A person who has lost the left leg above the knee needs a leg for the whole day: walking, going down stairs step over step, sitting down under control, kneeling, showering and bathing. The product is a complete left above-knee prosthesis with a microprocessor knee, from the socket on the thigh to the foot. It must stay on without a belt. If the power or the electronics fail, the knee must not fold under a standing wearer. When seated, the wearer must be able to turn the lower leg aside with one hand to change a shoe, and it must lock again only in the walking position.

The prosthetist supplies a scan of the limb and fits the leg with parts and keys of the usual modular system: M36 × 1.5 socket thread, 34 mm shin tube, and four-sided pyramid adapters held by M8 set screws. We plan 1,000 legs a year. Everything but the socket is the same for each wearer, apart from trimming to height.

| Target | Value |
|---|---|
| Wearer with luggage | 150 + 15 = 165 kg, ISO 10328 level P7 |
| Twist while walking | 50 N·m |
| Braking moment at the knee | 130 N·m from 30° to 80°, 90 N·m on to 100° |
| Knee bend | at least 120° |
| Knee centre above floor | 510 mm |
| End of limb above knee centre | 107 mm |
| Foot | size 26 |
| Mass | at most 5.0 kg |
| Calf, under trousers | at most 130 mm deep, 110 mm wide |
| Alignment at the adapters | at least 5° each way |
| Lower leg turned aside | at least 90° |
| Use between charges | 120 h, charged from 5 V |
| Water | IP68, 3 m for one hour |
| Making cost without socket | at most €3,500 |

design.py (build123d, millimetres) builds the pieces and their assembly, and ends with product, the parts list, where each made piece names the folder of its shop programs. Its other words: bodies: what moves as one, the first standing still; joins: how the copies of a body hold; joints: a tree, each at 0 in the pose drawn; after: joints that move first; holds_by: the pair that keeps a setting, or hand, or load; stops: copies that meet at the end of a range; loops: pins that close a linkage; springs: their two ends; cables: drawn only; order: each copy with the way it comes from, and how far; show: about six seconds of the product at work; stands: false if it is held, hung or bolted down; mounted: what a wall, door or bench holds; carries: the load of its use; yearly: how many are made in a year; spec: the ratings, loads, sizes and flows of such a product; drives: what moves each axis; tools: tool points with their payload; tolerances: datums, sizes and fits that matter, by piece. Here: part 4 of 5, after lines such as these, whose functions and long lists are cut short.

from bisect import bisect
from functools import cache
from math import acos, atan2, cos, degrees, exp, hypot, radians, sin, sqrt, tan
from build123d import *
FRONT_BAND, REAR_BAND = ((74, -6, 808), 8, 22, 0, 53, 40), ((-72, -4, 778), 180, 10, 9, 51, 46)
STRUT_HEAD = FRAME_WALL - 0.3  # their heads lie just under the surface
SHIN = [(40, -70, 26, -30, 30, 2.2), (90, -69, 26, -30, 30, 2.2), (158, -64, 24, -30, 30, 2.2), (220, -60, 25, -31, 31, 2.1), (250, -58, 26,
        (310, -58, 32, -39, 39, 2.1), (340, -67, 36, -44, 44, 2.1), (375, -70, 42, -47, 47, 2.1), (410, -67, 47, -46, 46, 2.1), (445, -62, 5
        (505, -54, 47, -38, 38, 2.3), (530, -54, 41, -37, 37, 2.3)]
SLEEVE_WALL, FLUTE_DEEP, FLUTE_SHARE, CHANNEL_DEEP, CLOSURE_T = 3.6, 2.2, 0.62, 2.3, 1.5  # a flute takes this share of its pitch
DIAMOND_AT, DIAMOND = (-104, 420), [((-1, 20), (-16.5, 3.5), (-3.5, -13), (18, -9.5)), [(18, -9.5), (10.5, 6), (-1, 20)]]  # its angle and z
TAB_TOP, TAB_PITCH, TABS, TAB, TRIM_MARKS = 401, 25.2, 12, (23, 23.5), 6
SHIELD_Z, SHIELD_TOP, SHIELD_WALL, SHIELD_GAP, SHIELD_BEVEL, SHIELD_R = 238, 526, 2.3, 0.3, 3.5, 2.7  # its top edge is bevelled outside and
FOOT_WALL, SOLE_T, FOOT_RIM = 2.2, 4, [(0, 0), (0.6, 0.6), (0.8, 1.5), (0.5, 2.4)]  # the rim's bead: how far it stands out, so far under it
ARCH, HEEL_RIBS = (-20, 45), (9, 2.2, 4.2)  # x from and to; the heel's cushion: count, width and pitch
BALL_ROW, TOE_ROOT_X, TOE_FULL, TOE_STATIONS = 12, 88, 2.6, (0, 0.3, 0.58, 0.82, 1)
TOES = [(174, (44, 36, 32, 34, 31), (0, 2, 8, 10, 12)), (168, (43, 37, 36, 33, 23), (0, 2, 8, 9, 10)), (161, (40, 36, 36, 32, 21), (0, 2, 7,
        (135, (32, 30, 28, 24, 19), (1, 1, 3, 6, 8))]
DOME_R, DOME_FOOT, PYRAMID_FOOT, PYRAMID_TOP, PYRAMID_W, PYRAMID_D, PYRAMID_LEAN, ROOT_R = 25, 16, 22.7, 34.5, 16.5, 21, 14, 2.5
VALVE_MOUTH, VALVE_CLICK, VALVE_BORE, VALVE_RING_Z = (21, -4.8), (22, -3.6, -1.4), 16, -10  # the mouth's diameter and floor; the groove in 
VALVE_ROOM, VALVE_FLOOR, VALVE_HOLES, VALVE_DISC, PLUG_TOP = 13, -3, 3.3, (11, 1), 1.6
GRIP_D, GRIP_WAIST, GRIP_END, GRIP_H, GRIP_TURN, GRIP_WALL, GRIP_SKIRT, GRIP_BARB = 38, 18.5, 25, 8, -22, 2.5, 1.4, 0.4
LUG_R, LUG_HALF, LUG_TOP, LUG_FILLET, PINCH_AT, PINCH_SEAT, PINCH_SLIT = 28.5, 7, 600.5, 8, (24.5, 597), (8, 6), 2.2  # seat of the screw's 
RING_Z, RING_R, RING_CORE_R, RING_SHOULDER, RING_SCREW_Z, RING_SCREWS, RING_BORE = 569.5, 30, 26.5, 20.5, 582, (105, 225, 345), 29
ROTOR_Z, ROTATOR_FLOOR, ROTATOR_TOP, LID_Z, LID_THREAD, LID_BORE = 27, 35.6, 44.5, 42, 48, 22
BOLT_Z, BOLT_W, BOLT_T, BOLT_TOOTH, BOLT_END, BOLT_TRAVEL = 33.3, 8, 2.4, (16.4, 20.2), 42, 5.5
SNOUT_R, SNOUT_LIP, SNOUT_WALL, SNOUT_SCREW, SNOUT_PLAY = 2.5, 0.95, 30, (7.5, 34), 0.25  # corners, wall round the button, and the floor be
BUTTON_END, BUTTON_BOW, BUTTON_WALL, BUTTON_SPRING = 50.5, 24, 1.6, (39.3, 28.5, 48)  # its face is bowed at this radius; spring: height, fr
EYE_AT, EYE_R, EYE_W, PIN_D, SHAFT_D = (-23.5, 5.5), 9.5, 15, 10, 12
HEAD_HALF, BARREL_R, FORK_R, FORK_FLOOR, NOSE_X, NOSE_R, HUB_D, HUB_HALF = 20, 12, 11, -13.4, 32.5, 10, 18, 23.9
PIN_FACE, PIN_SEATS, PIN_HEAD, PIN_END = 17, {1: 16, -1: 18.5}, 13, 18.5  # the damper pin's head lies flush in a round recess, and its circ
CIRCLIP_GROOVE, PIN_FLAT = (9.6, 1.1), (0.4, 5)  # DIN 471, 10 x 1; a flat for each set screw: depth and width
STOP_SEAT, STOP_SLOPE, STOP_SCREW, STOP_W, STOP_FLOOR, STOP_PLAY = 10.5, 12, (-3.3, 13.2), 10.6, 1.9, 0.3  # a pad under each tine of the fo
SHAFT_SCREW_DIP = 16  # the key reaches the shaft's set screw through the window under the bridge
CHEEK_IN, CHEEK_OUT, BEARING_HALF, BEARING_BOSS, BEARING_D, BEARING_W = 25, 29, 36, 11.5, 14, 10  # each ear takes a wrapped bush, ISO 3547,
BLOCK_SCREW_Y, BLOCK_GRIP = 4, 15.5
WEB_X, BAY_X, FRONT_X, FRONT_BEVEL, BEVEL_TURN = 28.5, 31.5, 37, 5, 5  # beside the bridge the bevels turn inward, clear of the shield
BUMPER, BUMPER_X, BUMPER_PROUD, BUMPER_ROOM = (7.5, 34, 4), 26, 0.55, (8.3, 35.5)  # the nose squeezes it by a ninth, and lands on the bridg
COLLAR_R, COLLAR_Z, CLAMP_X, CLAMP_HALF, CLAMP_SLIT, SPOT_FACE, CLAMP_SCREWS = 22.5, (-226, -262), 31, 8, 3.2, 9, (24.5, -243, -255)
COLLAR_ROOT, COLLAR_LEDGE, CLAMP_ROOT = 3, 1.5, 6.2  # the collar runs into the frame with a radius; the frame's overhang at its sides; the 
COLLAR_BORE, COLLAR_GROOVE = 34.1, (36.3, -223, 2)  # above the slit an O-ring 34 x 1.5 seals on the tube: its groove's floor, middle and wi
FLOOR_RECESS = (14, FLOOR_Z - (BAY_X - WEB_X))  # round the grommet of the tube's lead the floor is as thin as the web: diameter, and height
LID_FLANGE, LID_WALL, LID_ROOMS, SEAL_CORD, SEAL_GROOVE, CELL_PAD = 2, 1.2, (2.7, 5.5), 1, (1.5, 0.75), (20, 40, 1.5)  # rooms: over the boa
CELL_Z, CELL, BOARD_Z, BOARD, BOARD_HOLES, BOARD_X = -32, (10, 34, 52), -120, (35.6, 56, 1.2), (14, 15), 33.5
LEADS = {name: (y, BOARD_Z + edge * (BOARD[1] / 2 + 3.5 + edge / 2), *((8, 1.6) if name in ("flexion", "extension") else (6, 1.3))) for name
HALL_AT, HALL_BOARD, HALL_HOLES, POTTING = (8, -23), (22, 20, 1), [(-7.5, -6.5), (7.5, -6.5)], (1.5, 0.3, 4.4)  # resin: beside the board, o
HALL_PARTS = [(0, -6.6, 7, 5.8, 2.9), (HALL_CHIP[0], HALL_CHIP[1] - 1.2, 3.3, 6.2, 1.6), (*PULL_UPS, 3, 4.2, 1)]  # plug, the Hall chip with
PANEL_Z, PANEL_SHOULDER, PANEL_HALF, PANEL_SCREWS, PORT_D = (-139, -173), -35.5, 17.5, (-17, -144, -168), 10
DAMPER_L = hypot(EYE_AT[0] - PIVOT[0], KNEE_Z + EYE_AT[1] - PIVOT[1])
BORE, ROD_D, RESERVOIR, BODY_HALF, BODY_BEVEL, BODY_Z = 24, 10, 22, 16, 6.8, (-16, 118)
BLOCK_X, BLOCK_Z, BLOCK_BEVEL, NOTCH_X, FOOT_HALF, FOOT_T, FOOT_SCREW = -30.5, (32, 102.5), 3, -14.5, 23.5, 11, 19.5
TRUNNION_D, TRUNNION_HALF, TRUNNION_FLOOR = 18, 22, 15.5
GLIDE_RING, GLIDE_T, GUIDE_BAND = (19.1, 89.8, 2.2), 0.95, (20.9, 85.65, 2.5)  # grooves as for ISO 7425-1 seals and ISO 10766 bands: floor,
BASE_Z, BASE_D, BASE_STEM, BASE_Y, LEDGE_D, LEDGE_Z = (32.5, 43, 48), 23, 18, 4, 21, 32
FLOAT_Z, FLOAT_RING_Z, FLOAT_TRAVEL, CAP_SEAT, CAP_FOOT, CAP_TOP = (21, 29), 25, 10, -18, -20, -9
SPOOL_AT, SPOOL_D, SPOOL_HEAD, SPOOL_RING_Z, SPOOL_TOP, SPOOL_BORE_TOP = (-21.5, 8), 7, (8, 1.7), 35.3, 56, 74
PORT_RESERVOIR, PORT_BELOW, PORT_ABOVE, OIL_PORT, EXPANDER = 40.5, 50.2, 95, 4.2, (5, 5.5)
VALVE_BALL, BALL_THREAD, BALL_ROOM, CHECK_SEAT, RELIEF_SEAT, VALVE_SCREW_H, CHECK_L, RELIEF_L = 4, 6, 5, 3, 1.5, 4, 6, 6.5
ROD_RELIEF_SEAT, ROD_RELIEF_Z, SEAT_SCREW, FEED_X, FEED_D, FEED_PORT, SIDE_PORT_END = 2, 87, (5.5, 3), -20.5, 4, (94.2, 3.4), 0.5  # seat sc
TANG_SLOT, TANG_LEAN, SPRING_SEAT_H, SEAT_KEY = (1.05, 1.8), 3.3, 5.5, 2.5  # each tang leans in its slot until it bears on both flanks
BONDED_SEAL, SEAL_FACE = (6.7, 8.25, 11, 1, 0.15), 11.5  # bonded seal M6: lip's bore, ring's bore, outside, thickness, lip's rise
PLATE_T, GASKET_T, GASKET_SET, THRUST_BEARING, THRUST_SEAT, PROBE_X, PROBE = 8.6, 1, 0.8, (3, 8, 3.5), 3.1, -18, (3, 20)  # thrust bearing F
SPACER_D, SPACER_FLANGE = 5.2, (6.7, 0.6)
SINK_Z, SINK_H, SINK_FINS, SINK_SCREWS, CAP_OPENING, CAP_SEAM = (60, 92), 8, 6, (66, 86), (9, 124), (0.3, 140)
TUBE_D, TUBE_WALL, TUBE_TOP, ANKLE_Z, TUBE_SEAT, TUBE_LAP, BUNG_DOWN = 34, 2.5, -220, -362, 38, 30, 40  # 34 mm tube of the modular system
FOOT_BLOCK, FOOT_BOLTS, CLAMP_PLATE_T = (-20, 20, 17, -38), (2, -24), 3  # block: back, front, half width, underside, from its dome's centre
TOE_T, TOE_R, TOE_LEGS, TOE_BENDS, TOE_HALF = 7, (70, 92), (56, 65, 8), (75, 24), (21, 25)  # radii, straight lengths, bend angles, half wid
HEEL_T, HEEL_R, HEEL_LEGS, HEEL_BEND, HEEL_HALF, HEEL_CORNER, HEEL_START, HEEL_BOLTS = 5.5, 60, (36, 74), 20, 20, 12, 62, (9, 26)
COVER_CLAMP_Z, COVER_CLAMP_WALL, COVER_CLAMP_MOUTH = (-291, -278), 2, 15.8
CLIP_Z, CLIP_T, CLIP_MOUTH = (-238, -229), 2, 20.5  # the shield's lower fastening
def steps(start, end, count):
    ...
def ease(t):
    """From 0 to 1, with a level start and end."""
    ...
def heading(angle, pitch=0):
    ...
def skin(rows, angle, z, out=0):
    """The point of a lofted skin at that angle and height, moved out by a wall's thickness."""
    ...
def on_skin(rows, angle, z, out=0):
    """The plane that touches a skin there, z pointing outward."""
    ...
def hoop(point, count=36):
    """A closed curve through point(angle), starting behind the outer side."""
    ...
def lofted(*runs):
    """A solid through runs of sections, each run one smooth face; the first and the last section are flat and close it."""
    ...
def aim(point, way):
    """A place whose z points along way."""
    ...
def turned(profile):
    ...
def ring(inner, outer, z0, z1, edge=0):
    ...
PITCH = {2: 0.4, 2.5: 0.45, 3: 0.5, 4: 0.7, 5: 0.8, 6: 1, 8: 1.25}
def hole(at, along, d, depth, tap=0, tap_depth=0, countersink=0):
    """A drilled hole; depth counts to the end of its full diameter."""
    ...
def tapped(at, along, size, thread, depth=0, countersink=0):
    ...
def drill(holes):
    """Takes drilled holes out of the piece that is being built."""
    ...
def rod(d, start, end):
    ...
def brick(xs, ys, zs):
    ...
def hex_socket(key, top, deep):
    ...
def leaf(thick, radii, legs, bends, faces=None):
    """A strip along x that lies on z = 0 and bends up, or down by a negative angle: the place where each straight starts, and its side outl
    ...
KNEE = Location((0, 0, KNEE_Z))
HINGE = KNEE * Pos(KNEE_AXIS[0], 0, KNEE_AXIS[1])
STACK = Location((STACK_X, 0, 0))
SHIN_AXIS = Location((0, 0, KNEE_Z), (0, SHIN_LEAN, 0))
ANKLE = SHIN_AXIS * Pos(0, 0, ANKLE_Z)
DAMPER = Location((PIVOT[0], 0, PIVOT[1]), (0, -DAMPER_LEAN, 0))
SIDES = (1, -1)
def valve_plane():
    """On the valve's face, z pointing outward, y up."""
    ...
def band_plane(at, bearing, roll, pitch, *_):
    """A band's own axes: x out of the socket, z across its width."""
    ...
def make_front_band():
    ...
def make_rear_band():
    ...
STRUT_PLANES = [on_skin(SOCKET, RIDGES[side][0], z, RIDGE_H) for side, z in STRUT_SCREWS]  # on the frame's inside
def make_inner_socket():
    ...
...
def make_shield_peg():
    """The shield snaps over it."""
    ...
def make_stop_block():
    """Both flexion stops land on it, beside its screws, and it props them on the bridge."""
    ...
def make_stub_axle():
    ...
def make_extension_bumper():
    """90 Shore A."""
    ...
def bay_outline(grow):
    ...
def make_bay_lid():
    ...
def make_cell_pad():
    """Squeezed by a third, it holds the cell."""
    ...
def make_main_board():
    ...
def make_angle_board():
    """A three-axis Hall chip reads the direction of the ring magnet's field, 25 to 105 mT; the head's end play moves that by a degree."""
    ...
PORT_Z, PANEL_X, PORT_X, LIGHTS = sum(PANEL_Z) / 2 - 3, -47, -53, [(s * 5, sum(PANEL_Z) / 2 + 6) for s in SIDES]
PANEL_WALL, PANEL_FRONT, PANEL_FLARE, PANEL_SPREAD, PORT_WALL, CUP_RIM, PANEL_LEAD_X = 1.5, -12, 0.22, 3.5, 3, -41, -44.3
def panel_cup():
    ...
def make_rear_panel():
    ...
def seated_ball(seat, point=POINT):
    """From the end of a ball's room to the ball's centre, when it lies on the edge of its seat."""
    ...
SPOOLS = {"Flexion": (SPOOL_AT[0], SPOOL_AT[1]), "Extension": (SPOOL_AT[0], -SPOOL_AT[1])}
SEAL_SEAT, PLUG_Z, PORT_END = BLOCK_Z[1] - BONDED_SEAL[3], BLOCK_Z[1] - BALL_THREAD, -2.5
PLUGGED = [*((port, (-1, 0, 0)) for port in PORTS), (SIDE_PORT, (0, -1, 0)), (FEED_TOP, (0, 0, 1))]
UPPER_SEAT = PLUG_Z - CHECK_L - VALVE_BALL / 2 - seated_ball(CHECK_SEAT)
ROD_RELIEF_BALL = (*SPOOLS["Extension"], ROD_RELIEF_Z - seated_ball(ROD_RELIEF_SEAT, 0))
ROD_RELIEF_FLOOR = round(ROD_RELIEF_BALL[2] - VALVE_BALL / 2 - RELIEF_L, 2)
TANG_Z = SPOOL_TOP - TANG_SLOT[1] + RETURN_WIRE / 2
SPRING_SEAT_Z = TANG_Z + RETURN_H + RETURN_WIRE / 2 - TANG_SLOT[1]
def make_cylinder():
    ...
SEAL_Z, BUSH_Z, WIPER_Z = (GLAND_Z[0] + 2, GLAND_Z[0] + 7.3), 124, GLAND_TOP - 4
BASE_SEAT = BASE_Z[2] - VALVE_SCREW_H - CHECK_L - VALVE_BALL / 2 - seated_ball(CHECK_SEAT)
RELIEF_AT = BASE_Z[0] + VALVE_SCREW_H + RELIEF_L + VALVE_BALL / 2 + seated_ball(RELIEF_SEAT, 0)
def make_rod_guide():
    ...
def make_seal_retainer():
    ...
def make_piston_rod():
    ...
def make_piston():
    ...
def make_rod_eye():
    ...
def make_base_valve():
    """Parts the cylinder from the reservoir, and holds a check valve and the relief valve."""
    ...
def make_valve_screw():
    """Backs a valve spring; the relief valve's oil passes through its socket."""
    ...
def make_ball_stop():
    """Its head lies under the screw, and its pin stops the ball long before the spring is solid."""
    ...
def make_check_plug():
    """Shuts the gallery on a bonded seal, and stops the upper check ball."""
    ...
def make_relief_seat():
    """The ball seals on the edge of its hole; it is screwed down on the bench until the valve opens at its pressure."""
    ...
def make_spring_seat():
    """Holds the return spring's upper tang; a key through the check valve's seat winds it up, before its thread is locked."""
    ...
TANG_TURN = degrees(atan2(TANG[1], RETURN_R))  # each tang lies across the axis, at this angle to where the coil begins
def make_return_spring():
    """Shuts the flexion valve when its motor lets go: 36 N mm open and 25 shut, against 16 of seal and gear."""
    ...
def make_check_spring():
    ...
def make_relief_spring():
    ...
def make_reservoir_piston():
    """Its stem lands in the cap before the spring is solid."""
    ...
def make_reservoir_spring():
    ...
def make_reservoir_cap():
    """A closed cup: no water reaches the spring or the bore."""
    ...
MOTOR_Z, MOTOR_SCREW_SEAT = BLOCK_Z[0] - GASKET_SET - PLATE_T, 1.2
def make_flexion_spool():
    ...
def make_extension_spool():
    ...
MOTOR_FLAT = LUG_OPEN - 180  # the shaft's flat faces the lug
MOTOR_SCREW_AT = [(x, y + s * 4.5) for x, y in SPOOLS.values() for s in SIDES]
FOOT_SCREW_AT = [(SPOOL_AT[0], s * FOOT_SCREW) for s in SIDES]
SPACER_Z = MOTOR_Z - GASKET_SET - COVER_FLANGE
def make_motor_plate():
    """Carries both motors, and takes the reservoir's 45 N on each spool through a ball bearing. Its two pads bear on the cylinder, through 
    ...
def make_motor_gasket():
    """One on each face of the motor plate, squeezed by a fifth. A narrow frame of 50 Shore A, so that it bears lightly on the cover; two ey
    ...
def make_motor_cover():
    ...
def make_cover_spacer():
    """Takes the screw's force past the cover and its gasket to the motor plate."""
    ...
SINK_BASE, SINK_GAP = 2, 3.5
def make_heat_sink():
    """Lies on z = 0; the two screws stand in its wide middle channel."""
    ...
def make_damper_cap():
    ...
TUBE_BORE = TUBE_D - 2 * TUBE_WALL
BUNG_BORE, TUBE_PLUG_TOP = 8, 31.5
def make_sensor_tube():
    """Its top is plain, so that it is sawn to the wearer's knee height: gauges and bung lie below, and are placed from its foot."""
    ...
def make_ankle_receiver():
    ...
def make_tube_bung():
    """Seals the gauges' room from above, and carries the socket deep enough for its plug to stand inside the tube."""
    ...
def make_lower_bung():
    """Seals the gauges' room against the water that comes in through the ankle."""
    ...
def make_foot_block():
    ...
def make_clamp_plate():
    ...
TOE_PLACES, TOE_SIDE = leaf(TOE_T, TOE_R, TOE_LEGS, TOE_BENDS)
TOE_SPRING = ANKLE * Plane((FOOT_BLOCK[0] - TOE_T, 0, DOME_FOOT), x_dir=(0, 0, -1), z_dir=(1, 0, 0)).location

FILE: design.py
HEEL_PLACES, HEEL_SIDE = leaf(HEEL_T, (HEEL_R,), HEEL_LEGS, (HEEL_BEND,))
HEEL_SPRING = TOE_SPRING * TOE_PLACES[1] * Pos(HEEL_START, 0, 0) * Rot(0, 180, 0)
TOE_SPRING_HOLES = ([tapped((TOE_PLACES[1] * Pos(HEEL_START - x, 0, 0)).position, Plane(TOE_PLACES[1]).z_dir, 6, TOE_T + 2.1, TOE_T + 3.6) for x in HEEL_BOLTS]
                    + [hole((DOME_FOOT - z, 0, 0), (0, 0, 1), 8.5, TOE_T + 1) for z in FOOT_BOLTS])
TOE_WIDEN, TOE_SPLIT = (8, 45), (4, 5)  # it widens along its middle straight; the split: half width, and start before that straight ends


def make_toe_spring():
    with BuildPart() as spring:
        add(Solid.extrude(Pos(0, -TOE_HALF[1], 0) * TOE_SIDE, (0, 2 * TOE_HALF[1], 0)))
        with BuildSketch(Plane(TOE_PLACES[1]).offset(-5)):
            for s in SIDES:
                Polygon(*[(x, s * y) for x, y in ((-200, TOE_HALF[0]), (TOE_WIDEN[0], TOE_HALF[0]), (TOE_WIDEN[1], TOE_HALF[1]), (TOE_WIDEN[1], 40), (-200, 40))][::s], align=None)
        extrude(amount=200, mode=Mode.SUBTRACT)
        with BuildSketch(Plane(TOE_PLACES[1]).offset(-5)):  # split toe
            with Locations((TOE_LEGS[1] - TOE_SPLIT[1], 0)):
                Rectangle(80, 2 * TOE_SPLIT[0], align=(Align.MIN, Align.CENTER))
                Circle(TOE_SPLIT[0])
        extrude(amount=50, mode=Mode.SUBTRACT)
        drill(TOE_SPRING_HOLES)
    return spring.part


HEEL_SPRING_HOLES = [hole((x, 0, HEEL_T), (0, 0, -1), 6.4, HEEL_T + 1, countersink=13.5) for x in HEEL_BOLTS]


def make_heel_spring():
    with BuildPart() as spring:
        add(Solid.extrude(Pos(0, -HEEL_HALF, 0) * HEEL_SIDE, (0, 2 * HEEL_HALF, 0)))
        fillet(spring.edges().filter_by(lambda edge: abs(edge.length - HEEL_T) < 0.01 and not 0.1 < edge.center().X < HEEL_LEGS[0] + HEEL_R), HEEL_CORNER)
        drill(HEEL_SPRING_HOLES)
    return spring.part


WEDGE_W, WEDGE_ON = 25, (28, 62)  # between these places along the heel spring's long straight
WEDGE_PLACE = HEEL_SPRING * HEEL_PLACES[1] * Rot(-90, 0, 0) * Pos(0, 0, -WEDGE_W / 2)


def make_heel_wedge():
    """Fills the gap between the heel spring and the toe spring's bend."""
    centre = (WEDGE_PLACE.inverse() * TOE_SPRING * Pos(TOE_LEGS[0], 0, TOE_R[0] + TOE_T)).position
    with BuildPart() as wedge:
        with BuildSketch():
            Polygon((WEDGE_ON[0], 0), (WEDGE_ON[1], 0), (WEDGE_ON[1] - 12, 40), (WEDGE_ON[0], 40), align=None)
            with Locations((centre.X, centre.Y)):
                Circle(TOE_R[0] + TOE_T, mode=Mode.SUBTRACT)
        extrude(amount=WEDGE_W)
    return wedge.part


HEEL_END = HEEL_SPRING * HEEL_PLACES[1] * Pos(HEEL_LEGS[1], 0, 0)
TOE_END = TOE_SPRING * TOE_PLACES[2] * Pos(TOE_LEGS[2], 0, 0)
BALL_Z = (TOE_SPRING * TOE_PLACES[1] * Pos(TOE_LEGS[1], 0, TOE_R[1] + TOE_T)).position.Z - TOE_R[1] - TOE_T  # the toe spring's lowest line


@cache
def toe_hollow(toe):
    """It keeps clear of the nail, and of the deeper cleft on the outer side."""
    sections = []
    for along, size in ((0.1, 0.85), (0.3, 0.98), (0.5, 1), (0.68, 1), (0.8, 0.9), (0.89, 0.55)):
        y0, y1, top, under = toe_line(toe, along)
        top, under, y1 = top - FOOT_WALL - 2.5 * ease((along - 0.55) / 0.25), under + SOLE_T - (SOLE_T - FOOT_WALL) * ease(along / 0.6), y1 - toe * 0.6 * along
        plane = Plane((TOE_ROOT_X + (TOES[toe][0] - TOE_ROOT_X) * along, (y0 + y1) / 2, (top + under) / 2), x_dir=(0, 0, 1), z_dir=(1, 0, 0))
        sections.append(Wire.make_ellipse(size * (top - under) / 2, size * min((y1 - y0) / 2 - 1.8, (top - under) / 2 - 0.1), plane))
    return lofted(sections)


def foot_room():
    """The hollow leaves a pad under each spring, a catch over the heel spring's end, a notched rib for each tip of the toe spring, and guides beside both."""
    with BuildPart() as room:
        add([foot_hollow(), *map(toe_hollow, range(len(TOES)))])
        add(brick((74, 116), (-TOE_HALF[1] - 1, TOE_HALF[1] + 1), (-5, BALL_Z)), mode=Mode.SUBTRACT)
        ribs, wide, pitch = HEEL_RIBS
        with BuildSketch(*(Plane(HEEL_END * Pos(0, (k - (ribs - 1) / 2) * pitch, 0) * Rot(90, 0, 0)) for k in range(ribs))):
            Polygon((-24, HEEL_T), (0, HEEL_T), (0, 0), (-3, 0), (-3, -1.5), (30, -14), (30, 25), (-34, 25), align=None)
        extrude(amount=wide / 2, both=True, mode=Mode.SUBTRACT)
        with BuildSketch(*(Plane(TOE_END * Pos(0, s * (TOE_HALF[1] + TOE_SPLIT[0]) / 2, 0) * Rot(90, 0, 0)) for s in SIDES)):
            Polygon((-10, TOE_T + 0.2), (0.2, TOE_T + 0.2), (0.2, -6), (8, -6), (8, 32), (-20, 32), align=None)
        extrude(amount=2, both=True, mode=Mode.SUBTRACT)
        for end, half, xs, zs in ((HEEL_END, HEEL_HALF, (-26, -12), (0, 22)), (TOE_END, TOE_HALF[1], (-18, -4), (-12, 6))):
            add([end * brick(xs, (s * (half + 0.2), s * (half + 3.2)), zs) for s in SIDES], mode=Mode.SUBTRACT)
    return room.part


def make_foot_shell():
    with BuildPart() as shell:
        add(foot_body())
        add(foot_room(), mode=Mode.SUBTRACT)
    return shell.part


def make_cover_clamp():
    """Snaps round the tube from behind, and holds the sleeve's waist in shape; a tray that is open upward."""
    (z0, z1), wall, r = COVER_CLAMP_Z, COVER_CLAMP_WALL, TUBE_D / 2
    level = (SHIN_AXIS * Pos(0, 0, z0)).position.Z

    def rim(z, inset):
        return hoop(lambda a: Vector(*tuple((SHIN_AXIS.inverse() * Pos(skin(SHIN, a, level, -SLEEVE_WALL - inset))).position)[:2], z))

    def mouth(wider):
        with BuildPart() as gap:
            with BuildSketch(Plane.XY.offset(z1)):
                Polygon(*[(x, s * (y + wider)) for s in (-1, 1) for x, y in ((0, COVER_CLAMP_MOUTH), (7.5, COVER_CLAMP_MOUTH), (50, 24))[::-s]], align=None)
            extrude(amount=z0 - z1, taper=-0.8)
        return gap.part

    floor, hub = z0 + wall, r + wall + 0.4
    ring = turned([(0, z0), (hub + 1, z0), (hub + 1, floor), (hub, floor + 1, 0, 1), (hub - 0.2, z1), (0, z1)])
    tray = lofted([rim(floor, wall + 0.2), rim(z1, wall)])
    tray = tray.fillet(wall / 2, tray.faces().sort_by(Axis.Z)[0].edges()) - ring - mouth(wall)
    bore, gap = turned([(0, z0), (r + 0.2, z0), (r + 0.02, z1), (0, z1)]), mouth(0)
    with BuildPart() as clamp:
        add(lofted([rim(z0, 0.25), rim(z1, 0.05)]))
        add([tray, bore, gap], mode=Mode.SUBTRACT)
    return clamp.part


def make_shield_clip():
    """Bonded into the shield, it snaps round the frame's collar and keeps the shield from swinging on its pegs."""
    with BuildPart() as clip:
        with BuildSketch(Plane.XY.offset(CLIP_Z[1])):
            Circle(COLLAR_R + CLIP_T)
            Rectangle(50, 2 * (CLAMP_HALF + CLIP_T), align=(Align.MIN, Align.CENTER))
            fillet([v for v in vertices() if 0 < v.X < COLLAR_R + CLIP_T and abs(v.Y) > 1], CLAMP_ROOT - CLIP_T)
            add(offset(collar_outline(), 0.05, mode=Mode.PRIVATE), mode=Mode.SUBTRACT)
            Polygon(*[(x, s * y) for s in (1, -1) for x, y in ((0, CLIP_MOUTH), (-10.5, CLIP_MOUTH), (-16, 23), (-30, 23))[::s]], align=None, mode=Mode.SUBTRACT)
            with Locations((CLAMP_X + 3.8, 0)):
                SlotOverall(2 * CLAMP_HALF - 2, 3, rotation=90, mode=Mode.SUBTRACT)
        extrude(amount=CLIP_Z[0] - CLIP_Z[1], taper=0.6)
        inside = SHIN_AXIS.inverse() * lofted([shield_section(z, SHIELD_GAP - 0.08, True) for z in steps(260, 290, 3)])
        add(brick((CLAMP_X + 2, 60), (-20, 20), (CLIP_Z[0] - 1, CLIP_Z[1] + 1)) - inside, mode=Mode.SUBTRACT)
    return clip.part


# ---------------------------------------------------------------- bought parts

SOCKET_HEAD = {1.6: (3, 1.5), 2: (3.8, 1.5), 3: (5.5, 2.5), 4: (7, 3), 5: (8.5, 4)}  # ISO 4762: head, key
BUTTON_HEAD = {2.5: (4.7, 1.5, 1.5), 3: (5.7, 1.65, 2), 6: (10.5, 3.3, 4)}  # ISO 7380: head, height, key
SUNK_KEY = {4: 2.5, 5: 3, 6: 4}  # ISO 10642


def headed(d, length, head, key, top, deep):
    with BuildPart() as screw:
        add(turned([(0, -length), (d / 2, -length, d / 10), *head, (0, top)]))
        add(hex_socket(key, top, deep), mode=Mode.SUBTRACT)
    return screw.part


def cap_screw(d, length):
    head, key = SOCKET_HEAD[d]
    return headed(d, length, [(d / 2, 0), (head / 2, 0), (head / 2, d, d / 10)], key, d, d / 2)


def button_screw(d, length):
    head, high, key = BUTTON_HEAD[d]
    return headed(d, length, [(d / 2, 0), (head / 2, 0), (head / 2, 0.25), (key * 0.65, high, 0, -d)], key, high, high * 0.6)


def sunk_screw(d, length):
    return headed(d, length, [(d / 2, -0.62 * d), (1.12 * d, 0)], SUNK_KEY[d], 0, 0.4 * d)


def set_screw(d, length):
    return headed(d, length, [(d / 2, 0)], d / 2, 0, 0.39 * min(length, 12))


def hex_bolt(d, length, across_flats, high):
    with BuildPart() as bolt:
        add(turned([(0, -length), (d / 2, -length, 0.6), (d / 2, 0), (0, 0)]))
        add(hex_socket(across_flats, high, high))
    return bolt.part


def o_ring(bore, cord):
    return Solid.make_torus((bore + cord) / 2, cord / 2)


def make_bay_seal():
    """An O-ring, as it lies in the lid's groove."""
    path = bay_outline(SEAL_GROOVE[0] / 2).wire()
    with BuildPart() as seal:
        with BuildSketch(Plane(path @ 0, z_dir=path % 0)):
            Circle(SEAL_CORD / 2)
        sweep(path=path)
    return seal.part


def make_pin_circlip():
    """DIN 471, sprung into its groove; its gap is at -y."""
    inner, back_w, lug, gap = CIRCLIP_GROOVE[0] / 2, 1.8, 3.3, 2.4
    with BuildPart() as clip:
        with BuildSketch():
            with Locations((0, 0.2 * back_w)):
                Circle(inner + 0.8 * back_w)
            with Locations((0, -0.6 * inner)):
                Rectangle(gap + 6, inner + lug, align=(Align.CENTER, Align.MAX))
            Circle(inner + lug, mode=Mode.INTERSECT)
            Circle(inner, mode=Mode.SUBTRACT)
            Rectangle(gap, inner + 2 * lug, align=(Align.CENTER, Align.MAX), mode=Mode.SUBTRACT)
            with Locations(*[(s * 2.7, -6) for s in SIDES]):
                Circle(0.75, mode=Mode.SUBTRACT)
        extrude(amount=1)
    return clip.part


def make_knee_bush():
    """PTFE on a bronze back, which runs dry or in salt water; it is oversize until it is pressed in."""
    return turned([(SHAFT_D / 2, 0, 0.2), (BEARING_D / 2 + 0.02, 0, 0.4), (BEARING_D / 2 + 0.02, BEARING_W, 0.4), (SHAFT_D / 2, BEARING_W, 0.2)])


def make_rod_seal():
    """Its lips stand as they do before fitting."""
    return turned([(7, 2.75), (6, 5), (5.3, 5), (4.7, 4.1), (5.1, 2), (5.1, 0), (8.9, 0), (8.9, 2), (9.3, 4.1), (8.7, 5), (8, 5)])


def make_rod_wiper():
    return turned([(5.6, 0), (8.05, 0), (8.05, 4), (6.4, 4), (5.4, 5), (5, 5), (5, 4.2), (5.6, 2.5)])


def make_glide_ring():
    """Bronze-filled PTFE; the O-ring under it presses it on the bore."""
    return turned(ring(BORE - 2 * GLIDE_T, BORE, -GLIDE_RING[2] / 2 + 0.1, GLIDE_RING[2] / 2 - 0.1))


def make_guide_band():
    """Keeps the piston off the bore."""
    with BuildPart() as band:
        add(turned(ring(GUIDE_BAND[0], BORE - 0.04, -GUIDE_BAND[2] / 2 + 0.05, GUIDE_BAND[2] / 2 - 0.05)))
        add(brick((0, BORE), (-0.5, 0.5), (-2, 2)), mode=Mode.SUBTRACT)
    return band.part


def make_pivot_bush():
    return turned([(5, -6), (6.02, -6, 0.3), (6.02, 0), (9, 0), (9, 1), (5, 1)])


def make_port_plug():
    """A ball is pressed into its sleeve, which bites into the bore."""
    d, long = EXPANDER
    return turned([(0, -long), (d / 2 + 0.02, -long, 0.3), (d / 2 + 0.02, 0), (1.7, 0), (1.7, -1.7), (0, -0.6, 0, -1.9)])


def make_bonded_seal_ring():
    return turned(ring(*BONDED_SEAL[1:3], 0, BONDED_SEAL[3]))


def make_bonded_seal_lip():
    bore, web, _, thick, rise = BONDED_SEAL
    r, w = bore / 2, web / 2 - 0.01
    return turned([(r, 0.3 * thick), (r + 0.2, -rise), (r + 0.4, -rise), (w, 0), (w, thick), (r + 0.4, thick + rise), (r + 0.2, thick + rise), (r, 0.7 * thick)])


def make_thrust_race():
    return turned(ring(THRUST_BEARING[0] + 0.2, THRUST_BEARING[1], 0, 1))


def make_thrust_balls():
    """The caged balls, and the washer that turns."""
    bore, outside, high = THRUST_BEARING
    with BuildPart() as balls:
        add([turned(ring(bore + 0.02, outside - 0.2, high - 1, high)), turned(ring(bore + 0.6, outside - 0.6, 1.4, high - 1.4))])
        with Locations((0, 0, high / 2 + 0.04)), PolarLocations((bore + outside) / 4, 6):
            Sphere(0.79)
    return balls.part


def make_valve_motor():
    """Planetary gear, coreless motor and encoder; its shaft points to +z. Nothing in it cogs, so that a spring can turn it back."""
    with BuildPart() as motor:
        add(turned([(0, -38), (5, -38, 0.3), (5, -33.3), (4.8, -33.3), (4.8, -33), (5, -33), (5, 0), (2, 0), (2, 0.8), (0, 0.8)]))
        add(rod(12, (0, 0, -2), (0, 0, 0)) & brick((-6, 6), (-5, 5), (-2, 0)))  # flange
        add([rod(3.06, (0, 0, -2), (0, 0, 2)), rod(7.1, (0, 0, -4.6), (0, 0, -1.6)), *(rod(1.6, (s * 4.5, 0, -1.9), (s * 4.5, 0, 2)) for s in SIDES)], mode=Mode.SUBTRACT)
    return motor.part


def make_motor_shaft():
    with BuildPart() as shaft:
        add([rod(3, (0, 0, -4.5), (0, 0, 10)), rod(7, (0, 0, -4.5), (0, 0, -1.7))])
        add(brick((-2, 2), (1, 3), (1, 10)), mode=Mode.SUBTRACT)
    return shaft.part


def make_cell():
    with BuildPart() as cell:
        add(brick((0, CELL[0]), (-CELL[1] / 2, CELL[1] / 2), (-CELL[2], 0)))
        fillet(cell.edges().filter_by(Axis.Z), 3)
        fillet(cell.faces().sort_by(Axis.Z)[-1].edges(), 1)
    return cell.part


def make_charging_port():
    with BuildPart() as port:
        add(turned([(0, -8), (PORT_D / 2, -8), (PORT_D / 2, 0), (6, 0), (6, 1, 0.4), (0, 1)]))
        add([rod(1.5, (s * 2, 0, 1), (s * 2, 0, 1.4)) for s in SIDES])
    return port.part


def grommet(hole_d, lead_d):
    """Threaded on its lead before the plug is fitted; it seals on both lead and hole."""
    web, lip = BAY_X - WEB_X, hole_d / 2 + 0.8
    return turned([(lead_d / 2, -0.8), (lip, -0.8), (lip, 0), (hole_d / 2 + 0.4, 0), (hole_d / 2 + 0.4, web), (lip, web), (lip - 0.6, web + 0.6), (lead_d / 2, web + 0.6)])


def make_cable_grommet():
    return grommet(*LEADS["tube"][2:])


def make_motor_grommet():
    return grommet(*LEADS["flexion"][2:])


def make_angle_potting():
    """Poured over the board, its plug and its screws, inside a dam that is taken off."""
    (wide, high, thick), (beside, over, deep) = HALL_BOARD, POTTING
    with BuildPart() as resin:
        with BuildSketch():
            with Locations((0, (over - beside) / 2)):
                RectangleRounded(wide + 2 * beside, high + beside + over, 1)
        extrude(amount=deep)
        with BuildSketch():
            RectangleRounded(wide, high, 1)
        extrude(amount=thick, mode=Mode.SUBTRACT)
        add([rod(SOCKET_HEAD[2][0], (u, v, thick), (u, v, thick + 2)) for u, v in HALL_HOLES], mode=Mode.SUBTRACT)
        for u, v, *size in HALL_PARTS:
            with Locations((u, v, thick)):
                Box(*size, align=(Align.CENTER, Align.CENTER, Align.MIN), mode=Mode.SUBTRACT)
    return resin.part


def make_panel_potting():
    """Poured over the backs of port and lights, and over their splices."""
    with BuildPart() as resin:
        add(panel_cup())
        add([rod(4, (PORT_X, y, z), (PORT_X + PORT_WALL + 1, y, z)) for y, z in LIGHTS], mode=Mode.SUBTRACT)
        add(rod(PORT_D, (PORT_X, 0, PORT_Z), (PORT_X + 8, 0, PORT_Z)), mode=Mode.SUBTRACT)
    return resin.part


def make_tube_socket():
    return turned([(0, -14), (BUNG_BORE / 2 - 0.03, -14), (BUNG_BORE / 2 - 0.03, 0), (5.5, 0), (5.5, 1.5), (3.3, 1.5), (3.3, 7.5, 0.4), (0, 7.5)])


def make_tube_plug():
    """Snaps over the socket; it is pushed on before the tube goes into the collar."""
    return turned([(3.3, 1.5), (4.8, 1.5), (4.8, 20), (2.5, 24), (1.8, TUBE_PLUG_TOP), (0, TUBE_PLUG_TOP), (0, 7.5), (3.3, 7.5)])


def make_light():
    return turned([(0, 0), (1.9, 0), (1.9, 1), (1.5, 1), (1.5, 3.8), (0, 5.3, 0, -1.5)])


def make_tube_gauge():
    """A foil bridge under its seal, bonded in the tube."""
    with BuildPart() as gauge:
        add(turned(ring(TUBE_BORE - 1.6, TUBE_BORE - 0.04, 0, 14)))
        add(brick((0, 20), (-5, 5), (0, 14)), mode=Mode.INTERSECT)
    return gauge.part


# ---------------------------------------------------------------- places

def at(place, x=0, y=0, z=0):
    return [round(v, 3) for v in (place * Pos(x, y, z)).position]


def way(place, x=0, y=0, z=0):
    return [round(v, 4) for v in (place * Pos(x, y, z)).position - place.position]


def gripping(place, length):
    return [place * aim(point, out) for point, out in grip_points(length)]


def struts(out):
    """Places so far outside the struts' inner faces."""
    return [plane.offset(out).location for plane in STRUT_PLANES]


ROTATOR = STACK * KNEE
RECEIVER_PLACE = ROTATOR * Pos(0, 0, ROTOR_Z)
VALVE = valve_plane().location
BAY = SHIN_AXIS * Plane.YZ.location
SINK = DAMPER * Plane((BLOCK_X, 0, sum(SINK_Z) / 2), x_dir=(0, -1, 0), z_dir=(-1, 0, 0)).location
EYE = DAMPER * Pos(0, 0, DAMPER_L)
PIN = KNEE * Pos(EYE_AT[0], 0, EYE_AT[1]) * Rot(-90, 0, 0)
MOTORS = [DAMPER * Pos(*p, MOTOR_Z) * Rot(0, 0, 90) for p in SPOOLS.values()]
CHECK_BALLS = [(*SPOOLS["Flexion"], UPPER_SEAT + seated_ball(CHECK_SEAT)), (0, BASE_Y, BASE_SEAT + seated_ball(CHECK_SEAT))]
RELIEF_BALL = (0, -BASE_Y, RELIEF_AT - seated_ball(RELIEF_SEAT, 0))
RETURN = DAMPER * Pos(*SPOOLS["Flexion"], TANG_Z) * Rot(0, 0, TANG_TURN + TANG_LEAN)
TUBE = ANKLE * Pos(0, 0, TUBE_SEAT)
BUNG = SHIN_AXIS * Pos(0, 0, TUBE_TOP - BUNG_DOWN)
LOWER_BUNG = TUBE * Rot(180, 0, 0)
GAUGE_AT, GAUGE_Z = (12, -66), 34
X, Y, Z = [1, 0, 0], [0, 1, 0], [0, 0, 1]

if __name__ == "__main__":
    closure_tab, bearing_cap, stub_axle = make_closure_tab(), make_bearing_cap(), make_stub_axle()
    valve_screw, check_spring, valve_motor, motor_shaft = make_valve_screw(), make_check_spring(), make_valve_motor(), make_motor_shaft()
    assembly = Compound(children=[
        Location() * make_socket_frame(),  # Socket frame-1
        Location() * make_inner_socket(),  # Inner socket-1
        band_plane(*FRONT_BAND) * make_front_band(),  # Front band-1
        band_plane(*REAR_BAND) * make_rear_band(),  # Rear band-1
        *[place * make_strut_nut() for place in struts(-NUT_L - 0.05)],  # Strut nut
        *[place * sunk_screw(4, 12) for place in struts(STRUT_HEAD)],  # Strut screw
        VALVE * make_valve_seat(),  # Valve seat-1
        VALVE * make_valve_nut(),  # Valve nut-1

        VALVE * make_valve_plug(),  # Valve plug-1
        VALVE * Pos(0, 0, VALVE_RING_Z) * o_ring(13.4, 1.5),  # Plug O-ring-1
        VALVE * Pos(0, 0, VALVE_FLOOR) * make_valve_disc(),  # Valve disc-1
        VALVE * Rot(0, 0, GRIP_TURN) * make_valve_grip(),  # Valve grip-1
        VALVE * make_valve_tether(),  # Valve tether-1
        STACK * make_anchor(),  # Anchor-1
        STACK * aim((PINCH_AT[0], -PINCH_SEAT[1], PINCH_AT[1]), (0, -1, 0)) * cap_screw(4, 12),  # Pinch screw-1
        STACK * make_ring_core(),  # Ring core-1
        STACK * make_ring_casing(),  # Ring casing-1
        *[STACK * aim(heading(a) * (RING_R - 0.12) + Vector(0, 0, RING_SCREW_Z), heading(a)) * sunk_screw(4, 8) for a in RING_SCREWS],  # Ring screw
        RECEIVER_PLACE * make_pyramid_receiver(),  # Pyramid receiver-1
        *[place * set_screw(8, 18) for place in gripping(RECEIVER_PLACE, 18)],  # Receiver set screw
        ROTATOR * make_rotator_plate(),  # Rotator plate-1
        ROTATOR * make_rotator_housing(),  # Rotator housing-1
        ROTATOR * Pos(0, 0, ROTATOR_FLOOR) * make_thrust_ring(),  # Thrust ring-1
        ROTATOR * make_rotator_bush(),  # Rotator bush-1
        ROTATOR * make_rotator_lid(),  # Rotator lid-1
        ROTATOR * Pos(0, 0, BOLT_Z + 0.03) * make_lock_bolt(),  # Lock bolt-1
        ROTATOR * make_button_snout(),  # Button snout-1
        *[ROTATOR * aim((s * SNOUT_SCREW[0], 2.2 - SNOUT_WALL, SNOUT_SCREW[1]), (0, -1, 0)) * cap_screw(2, 6) for s in SIDES],  # Snout screw
        ROTATOR * aim((0, -BUTTON_SPRING[1], BUTTON_SPRING[0]), (0, -1, 0)) * make_button_spring(),  # Button spring-1
        ROTATOR * make_release_button(),  # Release button-1
        *[place * set_screw(8, 14) for place in gripping(ROTATOR, 14) + gripping(ANKLE, 14)],  # Pyramid set screw
        KNEE * make_knee_head(),  # Knee head-1
        HINGE * Rot(0, 180 + SHAFT_SCREW_DIP, 0) * Rot(90, 0, 0) * make_main_shaft(),  # Main shaft-1
        HINGE * aim(SHAFT_SCREW_WAY * (WAIST_D / 2 - FLAT_DEEP + 8), SHAFT_SCREW_WAY) * set_screw(5, 8),  # Shaft set screw-1
        HINGE * aim((0, HEAD_HALF, 0), Y) * turned(ring(HUB_D + 0.1, 25, 0, 3.5)),  # Ring magnet-1
        *[HINGE * aim((0, s * HUB_HALF, 0), (0, s, 0)) * turned(ring(SHAFT_D + 0.2, 22, 0, 1)) for s in SIDES],  # Thrust washer
        PIN * make_damper_pin(),  # Damper pin-1
        PIN * Pos(0, 0, PIN_SEATS[1] + 0.05) * Rot(0, 0, -90) * make_pin_circlip(),  # Pin circlip-1
        *[KNEE * aim((EYE_AT[0] + PIN_FLAT[0] - PIN_D / 2 - 5, s * FORK_Y, EYE_AT[1]), (-1, 0, 0)) * set_screw(4, 5) for s in SIDES],  # Pin set screw
        *[KNEE * Pos(0, s * STOP_SCREW[1], 0) * make_flexion_stop() for s in SIDES],  # Flexion stop
        *[KNEE * aim(p + STOP_PLANE.z_dir * STOP_FLOOR, STOP_PLANE.z_dir) * cap_screw(3, 5) for p in STOP_SCREWS],  # Stop screw
        SHIN_AXIS * make_knee_frame(),  # Knee frame-1
        SHIN_AXIS * BLOCK_PLACE * make_stop_block(),  # Stop block-1
        *[SHIN_AXIS * BLOCK_PLACE * Pos(0, s * BLOCK_SCREW_Y, BLOCK_GRIP) * cap_screw(3, 20) for s in SIDES],  # Block screw
        *[HINGE * aim((0, s * (CHEEK_IN + 0.2), 0), (0, s, 0)) * make_knee_bush() for s in SIDES],  # Knee bush
        *[HINGE * aim((0, s * BEARING_HALF, 0), (0, s, 0)) * bearing_cap for s in SIDES],  # Bearing cap
        *[KNEE * aim((0, s * BEARING_HALF, 0), (0, s, 0)) * make_shield_peg() for s in SIDES],  # Shield peg
        *[DAMPER * aim((0, 0, 0), (0, s, 0)) * stub_axle for s in SIDES],  # Stub axle
        SHIN_AXIS * Pos(BUMPER_X, 0, BUMPER_FLOOR) * make_extension_bumper(),  # Extension bumper-1
        *[SHIN_AXIS * aim((CLAMP_SCREWS[0], -CLAMP_HALF, z), (0, -1, 0)) * cap_screw(5, 16) for z in CLAMP_SCREWS[1:]],  # Clamp screw
        *[place * make_cable_grommet() for place in [BAY * Pos(y, z, WEB_X) for y, z, d, _ in LEADS.values() if d == LEADS["tube"][2]] + [SHIN_AXIS * Pos(0, 0, FLOOR_RECESS[1])]],  # Cable grommet
        *[BAY * Pos(y, z, WEB_X) * make_motor_grommet() for y, z, d, _ in LEADS.values() if d == LEADS["flexion"][2]],  # Motor grommet
        SHIN_AXIS * Pos(BAY_X, 0, CELL_Z) * make_cell(),  # Cell-1
        BAY * Pos(0, BOARD_Z, BOARD_X) * make_main_board(),  # Main board-1
        SHIN_AXIS * HALL_PLACE * make_angle_board(),  # Angle board-1
        *[place * cap_screw(2, 4) for place in [BAY * Pos(y, z, BOARD_X + BOARD[2]) for y, z in BOARD_SCREW_AT] + [SHIN_AXIS * HALL_PLACE * Pos(u, v, HALL_BOARD[2]) for u, v in HALL_HOLES]],  # Board screw
        SHIN_AXIS * HALL_PLACE * make_angle_potting(),  # Angle potting-1
        SHIN_AXIS * Pos(GAUGE_AT[0], -CHEEK_IN, GAUGE_AT[1]) * brick((-5, 5), (0, 0.8), (-7, 7)),  # Knee gauge-1
        BAY * Pos(0, 0, FRONT_X + SEAL_GROOVE[1] / 2) * make_bay_seal(),  # Bay seal-1
        BAY * Pos(0, 0, FRONT_X) * make_bay_lid(),  # Bay lid-1
        BAY * Pos(0, CELL_Z - CELL[2] / 2, FRONT_X + LID_ROOMS[1] - CELL_PAD[2]) * make_cell_pad(),  # Cell pad-1
        *[BAY * Pos(y, z, FRONT_X + LID_FLANGE) * button_screw(2.5, 6) for y, z in BAY_SCREW_AT],  # Bay screw
        SHIN_AXIS * make_rear_panel(),  # Rear panel-1
        *[SHIN_AXIS * aim((PANEL_SCREWS[0], s * (CHEEK_OUT + PANEL_WALL + 0.18), z), (0, s, 0)) * button_screw(3, 5) for s in SIDES for z in PANEL_SCREWS[1:]],  # Panel screw
        SHIN_AXIS * aim((PORT_X, 0, PORT_Z), (-1, 0, 0)) * make_charging_port(),  # Charging port-1
        *[SHIN_AXIS * aim((PORT_X + PORT_WALL + 1, y, z), (-1, 0, 0)) * make_light() for y, z in LIGHTS],  # Light
        SHIN_AXIS * make_panel_potting(),  # Panel potting-1
        DAMPER * make_cylinder(),  # Cylinder-1
        *[DAMPER * aim((0, s * TRUNNION_HALF, 0), (0, s, 0)) * make_pivot_bush() for s in SIDES],  # Pivot bush
        DAMPER * make_base_valve(),  # Base valve-1
        *[DAMPER * Pos(*p) * Solid.make_sphere(VALVE_BALL / 2) for p in (*CHECK_BALLS, RELIEF_BALL, ROD_RELIEF_BALL)],  # Valve ball
        *[DAMPER * Pos(x, y, z + VALVE_BALL / 2 - 0.9) * check_spring for x, y, z in CHECK_BALLS],  # Check spring
        DAMPER * Pos(0, BASE_Y, BASE_Z[2] - VALVE_SCREW_H) * make_ball_stop(),  # Ball stop-1
        *[DAMPER * Pos(*p) * make_relief_spring() for p in ((0, -BASE_Y, BASE_Z[0] + VALVE_SCREW_H), (*SPOOLS["Extension"], ROD_RELIEF_FLOOR))],  # Relief spring
        DAMPER * Pos(*SPOOLS["Extension"], ROD_RELIEF_Z) * make_relief_seat(),  # Relief seat-1
        RETURN * make_return_spring(),  # Return spring-1
        DAMPER * Pos(*SPOOLS["Flexion"], SPRING_SEAT_Z) * Rot(0, 0, 2 * (TANG_TURN + TANG_LEAN)) * make_spring_seat(),  # Spring seat-1
        *[DAMPER * place * valve_screw for place in (Pos(0, BASE_Y, BASE_Z[2] - VALVE_SCREW_H), aim((0, -BASE_Y, BASE_Z[0] + VALVE_SCREW_H), (0, 0, -1)))],  # Valve screw
        *[DAMPER * Pos(*p, SEAL_SEAT) * make_bonded_seal_ring() for p in SPOOLS.values()],  # Bonded seal ring
        *[DAMPER * Pos(*p, SEAL_SEAT) * make_bonded_seal_lip() for p in SPOOLS.values()],  # Bonded seal lip
        DAMPER * Pos(*SPOOLS["Flexion"], BLOCK_Z[1]) * make_check_plug(),  # Check plug-1
        DAMPER * Pos(*SPOOLS["Extension"], BLOCK_Z[1]) * button_screw(BALL_THREAD, 6),  # Gallery plug-1
        *[DAMPER * aim(p, out) * make_port_plug() for p, out in PLUGGED],  # Port plug
        DAMPER * make_rod_guide(),  # Rod guide-1
        DAMPER * Pos(0, 0, 115) * o_ring(24, 1.5),  # Guide O-ring-1
        DAMPER * aim((0, 0, SEAL_Z[1]), (0, 0, -1)) * make_rod_seal(),  # Rod seal-1
        DAMPER * make_seal_retainer(),  # Seal retainer-1
        *[place * turned(ring(ROD_D, 12.04, 0, 15)) for place in (DAMPER * Pos(0, 0, BUSH_Z), EYE * aim((0, -EYE_W / 2, 0), Y))],  # Plain bush
        DAMPER * Pos(0, 0, WIPER_Z) * make_rod_wiper(),  # Rod wiper-1
        DAMPER * make_damper_cap(),  # Damper cap-1
        DAMPER * make_piston_rod(),  # Piston rod-1
        DAMPER * make_piston(),  # Piston-1
        DAMPER * Pos(0, 0, GLIDE_RING[1]) * o_ring(18.8, 1.8),  # Piston O-ring-1
        DAMPER * Pos(0, 0, GLIDE_RING[1]) * make_glide_ring(),  # Glide ring-1
        DAMPER * Pos(0, 0, GUIDE_BAND[1]) * make_guide_band(),  # Guide band-1
        EYE * make_rod_eye(),  # Rod eye-1
        DAMPER * make_reservoir_piston(),  # Reservoir piston-1
        DAMPER * Pos(0, 0, FLOAT_RING_Z) * o_ring(18, 2),  # Reservoir O-ring-1
        DAMPER * Pos(0, 0, CAP_SEAT) * make_reservoir_spring(),  # Reservoir spring-1
        DAMPER * make_reservoir_cap(),  # Reservoir cap-1
        DAMPER * Pos(*SPOOLS["Flexion"]) * make_flexion_spool(),  # Flexion spool-1
        DAMPER * Pos(*SPOOLS["Extension"]) * make_extension_spool(),  # Extension spool-1
        *[DAMPER * Pos(*p, SPOOL_RING_Z) * o_ring(5.15, 1) for p in SPOOLS.values()],  # Spool O-ring
        *[DAMPER * Pos(*p, MOTOR_Z + THRUST_SEAT) * make_thrust_race() for p in SPOOLS.values()],  # Thrust race
        *[DAMPER * Pos(*p, MOTOR_Z + THRUST_SEAT) * make_thrust_balls() for p in SPOOLS.values()],  # Thrust balls
        *[DAMPER * Pos(0, 0, z - (GASKET_SET + GASKET_T) / 2) * make_motor_gasket() for z in (BLOCK_Z[0], MOTOR_Z)],  # Motor gasket
        DAMPER * Pos(PROBE_X, 0, MOTOR_Z) * turned(ring(0, PROBE[0], 0, PROBE[1], 0.4)),  # Oil thermistor-1
        DAMPER * Pos(0, 0, MOTOR_Z) * make_motor_plate(),  # Motor plate-1
        *[place * valve_motor for place in MOTORS],  # Valve motor
        *[place * Rot(0, 0, MOTOR_FLAT) * motor_shaft for place in MOTORS],  # Motor shaft
        *[DAMPER * Pos(*p, MOTOR_Z + MOTOR_SCREW_SEAT) * cap_screw(1.6, 2.5) for p in MOTOR_SCREW_AT],  # Motor screw
        DAMPER * make_motor_cover(),  # Motor cover-1
        *[DAMPER * Pos(*p, SPACER_Z) * make_cover_spacer() for p in FOOT_SCREW_AT],  # Cover spacer
        *[DAMPER * aim((*p, SPACER_Z - SPACER_FLANGE[1]), (0, 0, -1)) * cap_screw(3, 20) for p in FOOT_SCREW_AT],  # Cover screw
        SINK * make_heat_sink(),  # Heat sink-1
        *[SINK * Pos(0, z - sum(SINK_Z) / 2, SINK_BASE) * cap_screw(3, 6) for z in SINK_SCREWS],  # Sink screw
        SHIN_AXIS * Pos(0, 0, COLLAR_GROOVE[1]) * o_ring(TUBE_D - 0.35, 1.5),  # Collar O-ring-1
        TUBE * make_sensor_tube(),  # Sensor tube-1
        *[TUBE * Pos(0, 0, GAUGE_Z) * Rot(0, 0, a) * make_tube_gauge() for a in (0, 180)],  # Tube gauge
        BUNG * make_tube_bung(),  # Tube bung-1
        LOWER_BUNG * make_lower_bung(),  # Lower bung-1
        *[place * Pos(0, 0, -6) * o_ring(25, 2) for place in (BUNG, LOWER_BUNG)],  # Bung O-ring
        BUNG * make_tube_socket(),  # Tube socket-1
        BUNG * make_tube_plug(),  # Tube plug-1
        ANKLE * make_ankle_receiver(),  # Ankle receiver-1
        ANKLE * make_foot_block(),  # Foot block-1
        TOE_SPRING * make_toe_spring(),  # Toe spring-1
        ANKLE * Plane((FOOT_BLOCK[0] - TOE_T, 0, 0), x_dir=Z, z_dir=(-1, 0, 0)).location * make_clamp_plate(),  # Clamp plate-1
        *[ANKLE * aim((FOOT_BLOCK[0] - TOE_T - CLAMP_PLATE_T, 0, z), (-1, 0, 0)) * hex_bolt(8, 20, 13, 5.3) for z in FOOT_BOLTS],  # Foot bolt
        HEEL_SPRING * make_heel_spring(),  # Heel spring-1
        *[HEEL_SPRING * Pos(x, 0, HEEL_T - 0.03) * sunk_screw(6, 12) for x in HEEL_BOLTS],  # Heel screw
        WEDGE_PLACE * make_heel_wedge(),  # Heel wedge-1
        Location() * make_foot_shell(),  # Foot shell-1
        SHIN_AXIS * make_cover_clamp(),  # Cover clamp-1
        Location() * make_calf_sleeve(),  # Calf sleeve-1
        *[tab_plane(k).location * closure_tab for k in range(TABS)],  # Closure tab
        tab_plane(TABS).location * make_end_tab(),  # End tab-1
        on_skin(SHIN, *DIAMOND_AT, 0.05 - CHANNEL_DEEP).location * make_diamond_pad(),  # Diamond pad-1
        Location() * make_shin_shield(),  # Shin shield-1
        SHIN_AXIS * make_shield_clip(),  # Shield clip-1
    ])


def made(material, finish, *names, **more):
    return {name: {"folder": name.lower().replace(" ", "_"), "material": material, "finish": finish, **more} for name in names}


def bought(name, material, finish, grams, **more):
    return {"bought": name, "material": material, "finish": finish, "grams": grams, **more}

def thread(male, d, pitch, start, end):
    return {"male": male, "d": d, "pitch": pitch, "from": list(start), "to": list(end)}


def on_axis(male, d, pitch, z0, z1):
    return thread(male, d, pitch, (0, 0, z0), (0, 0, z1))


def tapped_in(holes):
    return [thread(False, h["tap"], PITCH[h["tap"]], h["at"], Vector(h["at"]) + Vector(h["along"]) * h["tap_depth"]) for h in holes if h["tap"]]


def copies(name, count):
    return [f"{name}-{k + 1}" for k in range(count)]


def one(*names):
    return [f"{name}-1" for name in names]


def put(what, direction=None, travel=0, **more):
    step = {"put": what if isinstance(what, list) else [what], **more}
    return {**step, "from": [round(v, 4) for v in direction], "travel": travel} if direction else step


def put_each(name, directions, travel, first=1):
    return [put(f"{name}-{k}", direction, travel) for k, direction in enumerate(directions, first)]


def group(name, *parts):
    return {"group": name, "steps": [step for part in parts for step in (part if isinstance(part, list) else [part])]}


def back(direction):
    return [-v for v in direction]


ALUMINIUM, HARD_STEEL, STAINLESS = "aluminium 7075-T6", "stainless steel 420", "stainless steel 303"
BLACK, ANODISED = "#1c1c1d plastic", "black anodised aluminium"
FOOT_UNIT = "carbon spring foot with titanium pyramid, size 26 left, for 150 kg, ISO 22675 P7"
BONDED, THRUST = "bonded seal M6, 6.7 x 11 x 1, nitrile, 400 bar", "thrust ball bearing F3-8M, 3 x 8 x 3.5, stainless"
MOTOR = "coreless gear motor 10 x 38 with flange, 3 V 160 rpm 0.6 A, planetary 64:1, with encoder"
PIECES = {
    **made("cast epoxy", "#111111 plastic", "Socket frame"),
    **made("silicone", "#6b5b4c plastic", "Inner socket"),
    **made("fabric", "#222223 fabric", "Front band", "Rear band"),
    **made("fabric", "#141414 fabric", "Closure tab", "End tab", "Diamond pad"),
    **made("silicone", "#d8d8d0 plastic", "Valve disc"),
    **made("PA6", "#c2c4bc plastic", "Valve seat", "Valve nut", "Valve plug"),
    **made("TPE", "#5c5c58 plastic", "Valve grip"),
    **made("ABS", "#454542 plastic", "Button snout"),
    **made("ABS", "#2e2f31 plastic", "Release button"),
    **made(ALUMINIUM, "aluminium", "Rod guide", "Piston", "Base valve", "Reservoir piston", "Reservoir cap", "Seal retainer", "Motor plate"),
    **made(ALUMINIUM, "#3c3630 anodised aluminium", "Ring casing"),
    **made(HARD_STEEL, "#3a3a38 blackened steel", "Rotator housing"),
    **made(ALUMINIUM, ANODISED, "Knee frame", "Stop block", "Shield peg", "Cylinder", "Sensor tube"),
    **made("aluminium 6061-T6", ANODISED, "Heat sink"),
    **made(HARD_STEEL, "stainless steel", "Main shaft", "Damper pin", "Stub axle", "Piston rod", "Flexion spool", "Extension spool", "Lock bolt",
           "Pyramid receiver", "Ankle receiver", "Rotator plate", "Rotator lid", "Knee head", "Anchor", "Ring core", "Rod eye"),
    **made(STAINLESS, "stainless steel", "Strut nut", "Valve screw", "Ball stop", "Check plug", "Relief seat", "Spring seat", "Cover spacer"),
    **made("stainless steel 304", "stainless steel", "Button spring"),
    **made("spring steel", "steel", "Check spring", "Relief spring", "Reservoir spring", "Return spring"),
    **made("phosphor bronze", "bronze", "Rotator bush", "Thrust ring"),
    **made("PA6", BLACK, "Bearing cap", "Tube bung", "Lower bung"),
    **made("PA12", BLACK, "Flexion stop"),
    **made("ABS", BLACK, "Bay lid", "Rear panel", "Motor cover", "Damper cap", "Cover clamp", "Shield clip"),
    **made("rubber NBR", "black rubber", "Extension bumper", "Motor gasket"),
    **made("rubber EPDM", "#171717 plastic", "Calf sleeve"),
    **made("ASA", "#272726 plastic", "Shin shield"),
    **made("rubber", "#a67c4e plastic", "Foot shell"),
    **made("foam", "#606060 plastic", "Cell pad"),
    **made("FR4", "green", "Main board", "Angle board"),
    **{name: {"bought": size, "finish": "stainless steel"} for name, size in {
        "Strut screw": "ISO10642 M4x12", "Pinch screw": "ISO4762 M4x12", "Ring screw": "ISO10642 M4x8", "Receiver set screw": "ISO4026 M8x18",  # the pinch screw is ordered in stainless class 100: class 70 would yield at its 4 N m
        "Snout screw": "ISO4762 M2x6", "Pyramid set screw": "ISO4026 M8x14", "Shaft set screw": "ISO4026 M5x8", "Pin set screw": "ISO4026 M4x5",
        "Stop screw": "ISO4762 M3x5", "Block screw": "ISO4762 M3x20", "Clamp screw": "ISO4762 M5x16", "Board screw": "ISO4762 M2x4", "Bay screw": "ISO7380 M2.5x6", "Panel screw": "ISO7380 M3x5",
        "Gallery plug": "ISO7380 M6x6", "Motor screw": "ISO4762 M1.6x2.5", "Cover screw": "ISO4762 M3x20", "Sink screw": "ISO4762 M3x6", "Valve ball": "BALL 4"}.items()},
    **{name: bought(FOOT_UNIT, *rest) for name, *rest in (
        ("Foot block", "titanium", "titanium", 160), ("Toe spring", "carbon fibre", "#181818 plastic", 125), ("Heel spring", "carbon fibre", "#181818 plastic", 44),
        ("Clamp plate", "stainless steel", "stainless steel", 33), ("Foot bolt", "stainless steel", "stainless steel", 14), ("Heel screw", "stainless steel", "stainless steel", 4),
        ("Heel wedge", "foam", "#606060 plastic", 5))},
    **{name: bought(f"O-ring {size} NBR 70", "rubber NBR", "black rubber", grams) for name, size, grams in (
        ("Plug O-ring", "13 x 1.5", 0.1), ("Piston O-ring", "18.8 x 1.8", 0.2), ("Reservoir O-ring", "18 x 2", 0.3), ("Spool O-ring", "5 x 1", 0.02),
        ("Bung O-ring", "25 x 2", 0.3), ("Collar O-ring", "34 x 1.5", 0.2))},
    "Guide O-ring": bought("O-ring 24 x 1.5 NBR 90", "rubber NBR", "black rubber", 0.2),  # 90 Shore A, so that the oil doesn't press it into the gap
    "Valve tether": bought("round cord 2.5 mm, TPU, 60 mm long", "TPU", "#5c5c58 plastic", 0.3, flexible=True),
    "Bay seal": bought("O-ring 100 x 1 silicone 60", "silicone", "black rubber", 0.3),
    "Rod seal": bought("U-cup rod seal 10 x 18 x 5, polyurethane", "TPU", "#2050a0 plastic", 0.8),
    "Glide ring": bought("piston glide ring 24 x 19.1 x 2.2, bronze-filled PTFE, 400 bar", "PTFE", "#7a5a38 plastic", 0.4, flexible=True),
    "Guide band": bought("piston guide band 24 x 2.5 x 1.55, bronze-filled PTFE, split", "PTFE", "#7a5a38 plastic", 0.8, flexible=True),
    "Pin circlip": bought("shaft circlip DIN 471 10 x 1, groove 9.6 x 1.1, stainless", "stainless spring steel 301", "stainless steel", 0.43, flexible=True),
    "Panel potting": bought("potting resin, epoxy", "epoxy", BLACK, 2),
    "Rod wiper": bought("rod wiper 10 x 16 x 4, NBR", "rubber NBR", "black rubber", 0.6),
    "Cable grommet": bought("sealing grommet for a 6 mm hole in 3 mm and a 1.3 mm lead", "rubber EPDM", "black rubber", 0.15),
    "Motor grommet": bought("sealing grommet for an 8 mm hole in 3 mm and a 1.6 mm lead", "rubber EPDM", "black rubber", 0.3),
    "Angle potting": bought("potting resin, soft silicone", "silicone", "black rubber", 2),
    "Port plug": bought("expander plug 5 x 5.5, stainless, 450 bar", "stainless steel", "stainless steel", 0.7),
    "Bonded seal ring": bought(BONDED, "zinc steel", "zinc steel", 0.32),
    "Bonded seal lip": bought(BONDED, "rubber", "black", 0.023),
    "Thrust race": bought(THRUST, "stainless steel", "steel", 0.3),
    "Thrust balls": bought(THRUST, "stainless steel", "steel", 0.5),
    "Oil thermistor": bought("NTC thermistor 10 kohm in a sealed sleeve 3 x 20", "stainless steel", "stainless steel", 0.6),
    "Knee bush": bought("PTFE-lined bush 12 x 14 x 10, bronze back, ISO 3547", "bronze", "bronze", 3),
    "Thrust washer": bought("PTFE-lined thrust washer 12 x 22 x 1", "bronze", "bronze", 2),
    "Pivot bush": bought("PTFE-lined flanged bush 10 x 12 x 7", "bronze", "bronze", 3),
    "Plain bush": bought("PTFE-lined bush 10 x 12 x 15", "bronze", "bronze", 4),
    "Ring magnet": bought("ring magnet 25 x 18 x 3.5, magnetised across, coated", "neodymium", "nickel", 6),
    "Valve motor": bought(MOTOR, "steel", "steel", 14, threads=[thread(False, 1.6, 0.35, (s * 4.5, 0, 0), (s * 4.5, 0, -1.9)) for s in SIDES]),
    "Motor shaft": bought(MOTOR, "steel", "steel", 1.5),
    "Cell": bought("lithium-ion cell 103450 3.7 V 2000 mAh with protection and thermistor", "aluminium", "aluminium", 35),
    "Charging port": bought("magnetic charging connector 5 V 1 A, two poles, IP68", "PBT", BLACK, 2),
    "Light": bought("LED 3 mm 20 mA", "epoxy", "clear", 0.2),
    "Knee gauge": bought("foil strain gauge, full bridge 1000 ohm, sealed", "polyimide", "#b07020 plastic", 0.2),
    "Tube gauge": bought("foil strain gauge, half bridge 1000 ohm, sealed", "polyimide", "#b07020 plastic", 0.2),
    "Tube socket": bought("sealed M8 panel socket, snap-in, 4 poles", "PA6", BLACK, 3),
    "Tube plug": bought("sealed M8 plug, snap-in, 4 poles, moulded on its lead", "PA6", BLACK, 3),
}
